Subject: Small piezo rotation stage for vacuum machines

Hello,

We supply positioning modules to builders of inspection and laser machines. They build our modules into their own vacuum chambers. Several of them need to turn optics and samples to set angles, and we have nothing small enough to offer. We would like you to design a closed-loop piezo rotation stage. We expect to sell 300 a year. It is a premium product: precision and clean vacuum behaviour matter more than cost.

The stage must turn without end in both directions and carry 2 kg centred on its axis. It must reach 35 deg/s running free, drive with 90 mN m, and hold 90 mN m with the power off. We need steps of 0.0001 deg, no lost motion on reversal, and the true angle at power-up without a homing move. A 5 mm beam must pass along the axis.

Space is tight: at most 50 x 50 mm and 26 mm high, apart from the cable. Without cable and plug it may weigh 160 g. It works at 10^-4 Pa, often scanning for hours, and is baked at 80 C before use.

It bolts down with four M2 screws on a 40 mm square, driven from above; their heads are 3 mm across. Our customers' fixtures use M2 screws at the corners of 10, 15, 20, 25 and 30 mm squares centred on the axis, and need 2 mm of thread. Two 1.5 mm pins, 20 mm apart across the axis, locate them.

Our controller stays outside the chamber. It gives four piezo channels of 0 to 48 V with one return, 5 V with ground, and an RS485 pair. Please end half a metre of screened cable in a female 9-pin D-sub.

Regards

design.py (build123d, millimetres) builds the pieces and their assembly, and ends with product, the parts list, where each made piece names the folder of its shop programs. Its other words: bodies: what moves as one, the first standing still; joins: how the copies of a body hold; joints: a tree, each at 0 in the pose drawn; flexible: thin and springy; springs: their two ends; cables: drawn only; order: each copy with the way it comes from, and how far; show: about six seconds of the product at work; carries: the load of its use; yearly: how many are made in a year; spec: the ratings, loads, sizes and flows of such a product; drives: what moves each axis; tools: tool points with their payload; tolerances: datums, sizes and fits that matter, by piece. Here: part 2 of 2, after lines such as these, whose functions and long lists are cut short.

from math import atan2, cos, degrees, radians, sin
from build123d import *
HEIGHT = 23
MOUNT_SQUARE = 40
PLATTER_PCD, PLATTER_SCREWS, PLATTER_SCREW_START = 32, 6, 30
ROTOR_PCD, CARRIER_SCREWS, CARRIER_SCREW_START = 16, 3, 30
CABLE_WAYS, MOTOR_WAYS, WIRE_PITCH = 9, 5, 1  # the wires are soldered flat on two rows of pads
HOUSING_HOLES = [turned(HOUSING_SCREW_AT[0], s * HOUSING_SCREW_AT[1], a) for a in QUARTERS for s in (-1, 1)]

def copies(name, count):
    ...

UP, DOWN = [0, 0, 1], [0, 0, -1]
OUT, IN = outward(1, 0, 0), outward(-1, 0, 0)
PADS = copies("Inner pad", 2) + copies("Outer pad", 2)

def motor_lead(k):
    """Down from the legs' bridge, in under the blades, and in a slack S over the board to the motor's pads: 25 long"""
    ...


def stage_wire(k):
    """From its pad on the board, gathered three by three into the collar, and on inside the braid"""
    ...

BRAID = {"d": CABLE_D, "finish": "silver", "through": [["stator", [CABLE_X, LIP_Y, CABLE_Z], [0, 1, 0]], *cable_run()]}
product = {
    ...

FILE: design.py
    # Rails, all from the controller outside the chamber, through the D-sub and the nine-wire cable to the board's pads J1:
    #   phases 1 to 4 and their return, 0 to 48 V, 0.15 A peak: J1.5 to J1.9, across the board to pads J2, five leads to the piezo legs
    #   logic, 5 V, 0.07 A: J1.1 and J1.2, to the regulator U4
    #   3.3 V, 0.07 A, from U4: read head U1 (SPI to the controller U2), U2, and the RS485 driver U3 (A and B on J1.3 and J1.4)
    # The clamped collar earths the braid to the base. There is no brake coil, fan or stop button: without power the legs lock the ring.
    "cables": [BRAID, *map(stage_wire, range(CABLE_WAYS)), *map(motor_lead, range(MOTOR_WAYS))],
    "order": [
        {"put": ["Base-1"]},
        {"put": copies("Dowel", 2), "from": UP, "travel": 10},
        {"group": "board", "steps": [
            {"put": ["Sensor board-1"]},
            {"put": ["Read head-1"], "from": UP, "travel": 10}]},
        {"put": ["@board"], "from": UP, "travel": 20},
        {"put": copies("Board screw", 3), "from": UP, "travel": 20},
        # The collar is on the cable, whose nine wires are soldered to the board once the clamp holds it.
        {"put": ["Cable collar-1"], "from": UP, "travel": 20},
        {"put": ["Cable clamp-1"], "from": UP, "travel": 15},
        {"put": copies("Clamp screw", 2), "from": DOWN, "travel": 12},
        {"group": "motor", "steps": [
            {"put": ["Motor holder-1"]},
            {"put": ["Piezo legs-1", *PADS], "from": IN, "travel": 12},
            {"put": ["Heat strap-1"], "from": DOWN, "travel": 10}]},
        {"put": ["@motor"], "from": UP, "travel": 15},
        {"put": copies("Strap screw", 2), "from": UP, "travel": 15},
        # The holder is slid back to the end of its holes and nipped there, so that the pads stand clear of the ring.
        {"put": copies("Holder screw", 2), "from": DOWN, "travel": 15},
        {"group": "hub", "steps": [
            {"put": ["Hub-1"]},
            {"put": ["Clocking pin-1"], "from": UP, "travel": 15}]},
        {"group": "spindle", "steps": [
            {"put": ["Housing-1"]},
            {"put": ["Bearing outer ring-1", "Bearing balls-1", "Bearing inner ring-1"], "from": UP, "travel": 12},
            {"put": ["Bearing retainer-1"], "from": UP, "travel": 10},
            {"put": ["@hub"], "from": UP, "travel": 15},
            {"put": ["Ring carrier-1"], "from": DOWN, "travel": 15},
            {"put": copies("Carrier screw", CARRIER_SCREWS), "from": UP, "travel": 15},
            # Ring and scale are centred while the rotor turns in its own bearing, then cured.
            {"put": ["Drive ring-1"], "from": DOWN, "travel": 12},
            {"put": ["Ring scale-1"], "from": DOWN, "travel": 10}]},
        {"put": ["@spindle"], "from": UP, "travel": 20},
        {"put": copies("Housing screw", len(HOUSING_HOLES)), "from": UP, "travel": 15},
        # The holder's screws are slackened, the spring seats the pads on the ring, and they are tightened with the blades unbent.
        {"put": ["Preload spring-1"], "from": OUT, "travel": 12},
        {"put": ["Preload screw-1"], "from": OUT, "travel": 12},
        {"put": ["Platter-1"], "from": UP, "travel": 12},
        {"put": copies("Platter screw", PLATTER_SCREWS), "from": UP, "travel": 10},
        {"put": ["D-sub plug-1"], "from": UP, "travel": 20},
    ],
    "show": [
        {"move": {"rotation": 45}, "seconds": 1.3},
        {"move": {"rotation": 180}, "seconds": 3.9, "steady": True},
        {"move": {"rotation": 150}, "seconds": 0.9},
    ],
    "carries": [{"on": ["Platter-1"], "newtons": 20}],
    "spec": {
        "size": [None, None, HEIGHT],  # 48 x 48 without the cable and its plug
        "grams": 140,
        "volts": 48,
        "mates": [["Base-1", f"holes {MOUNT_SQUARE}"], ["Platter-1", "M2"]],
        "loads": [{"on": "Platter-1", "newtons": 20, "way": DOWN, "at": [0, 0, HEIGHT]}, {"joint": "rotation", "newton_metres": 0.09}],
    },
}
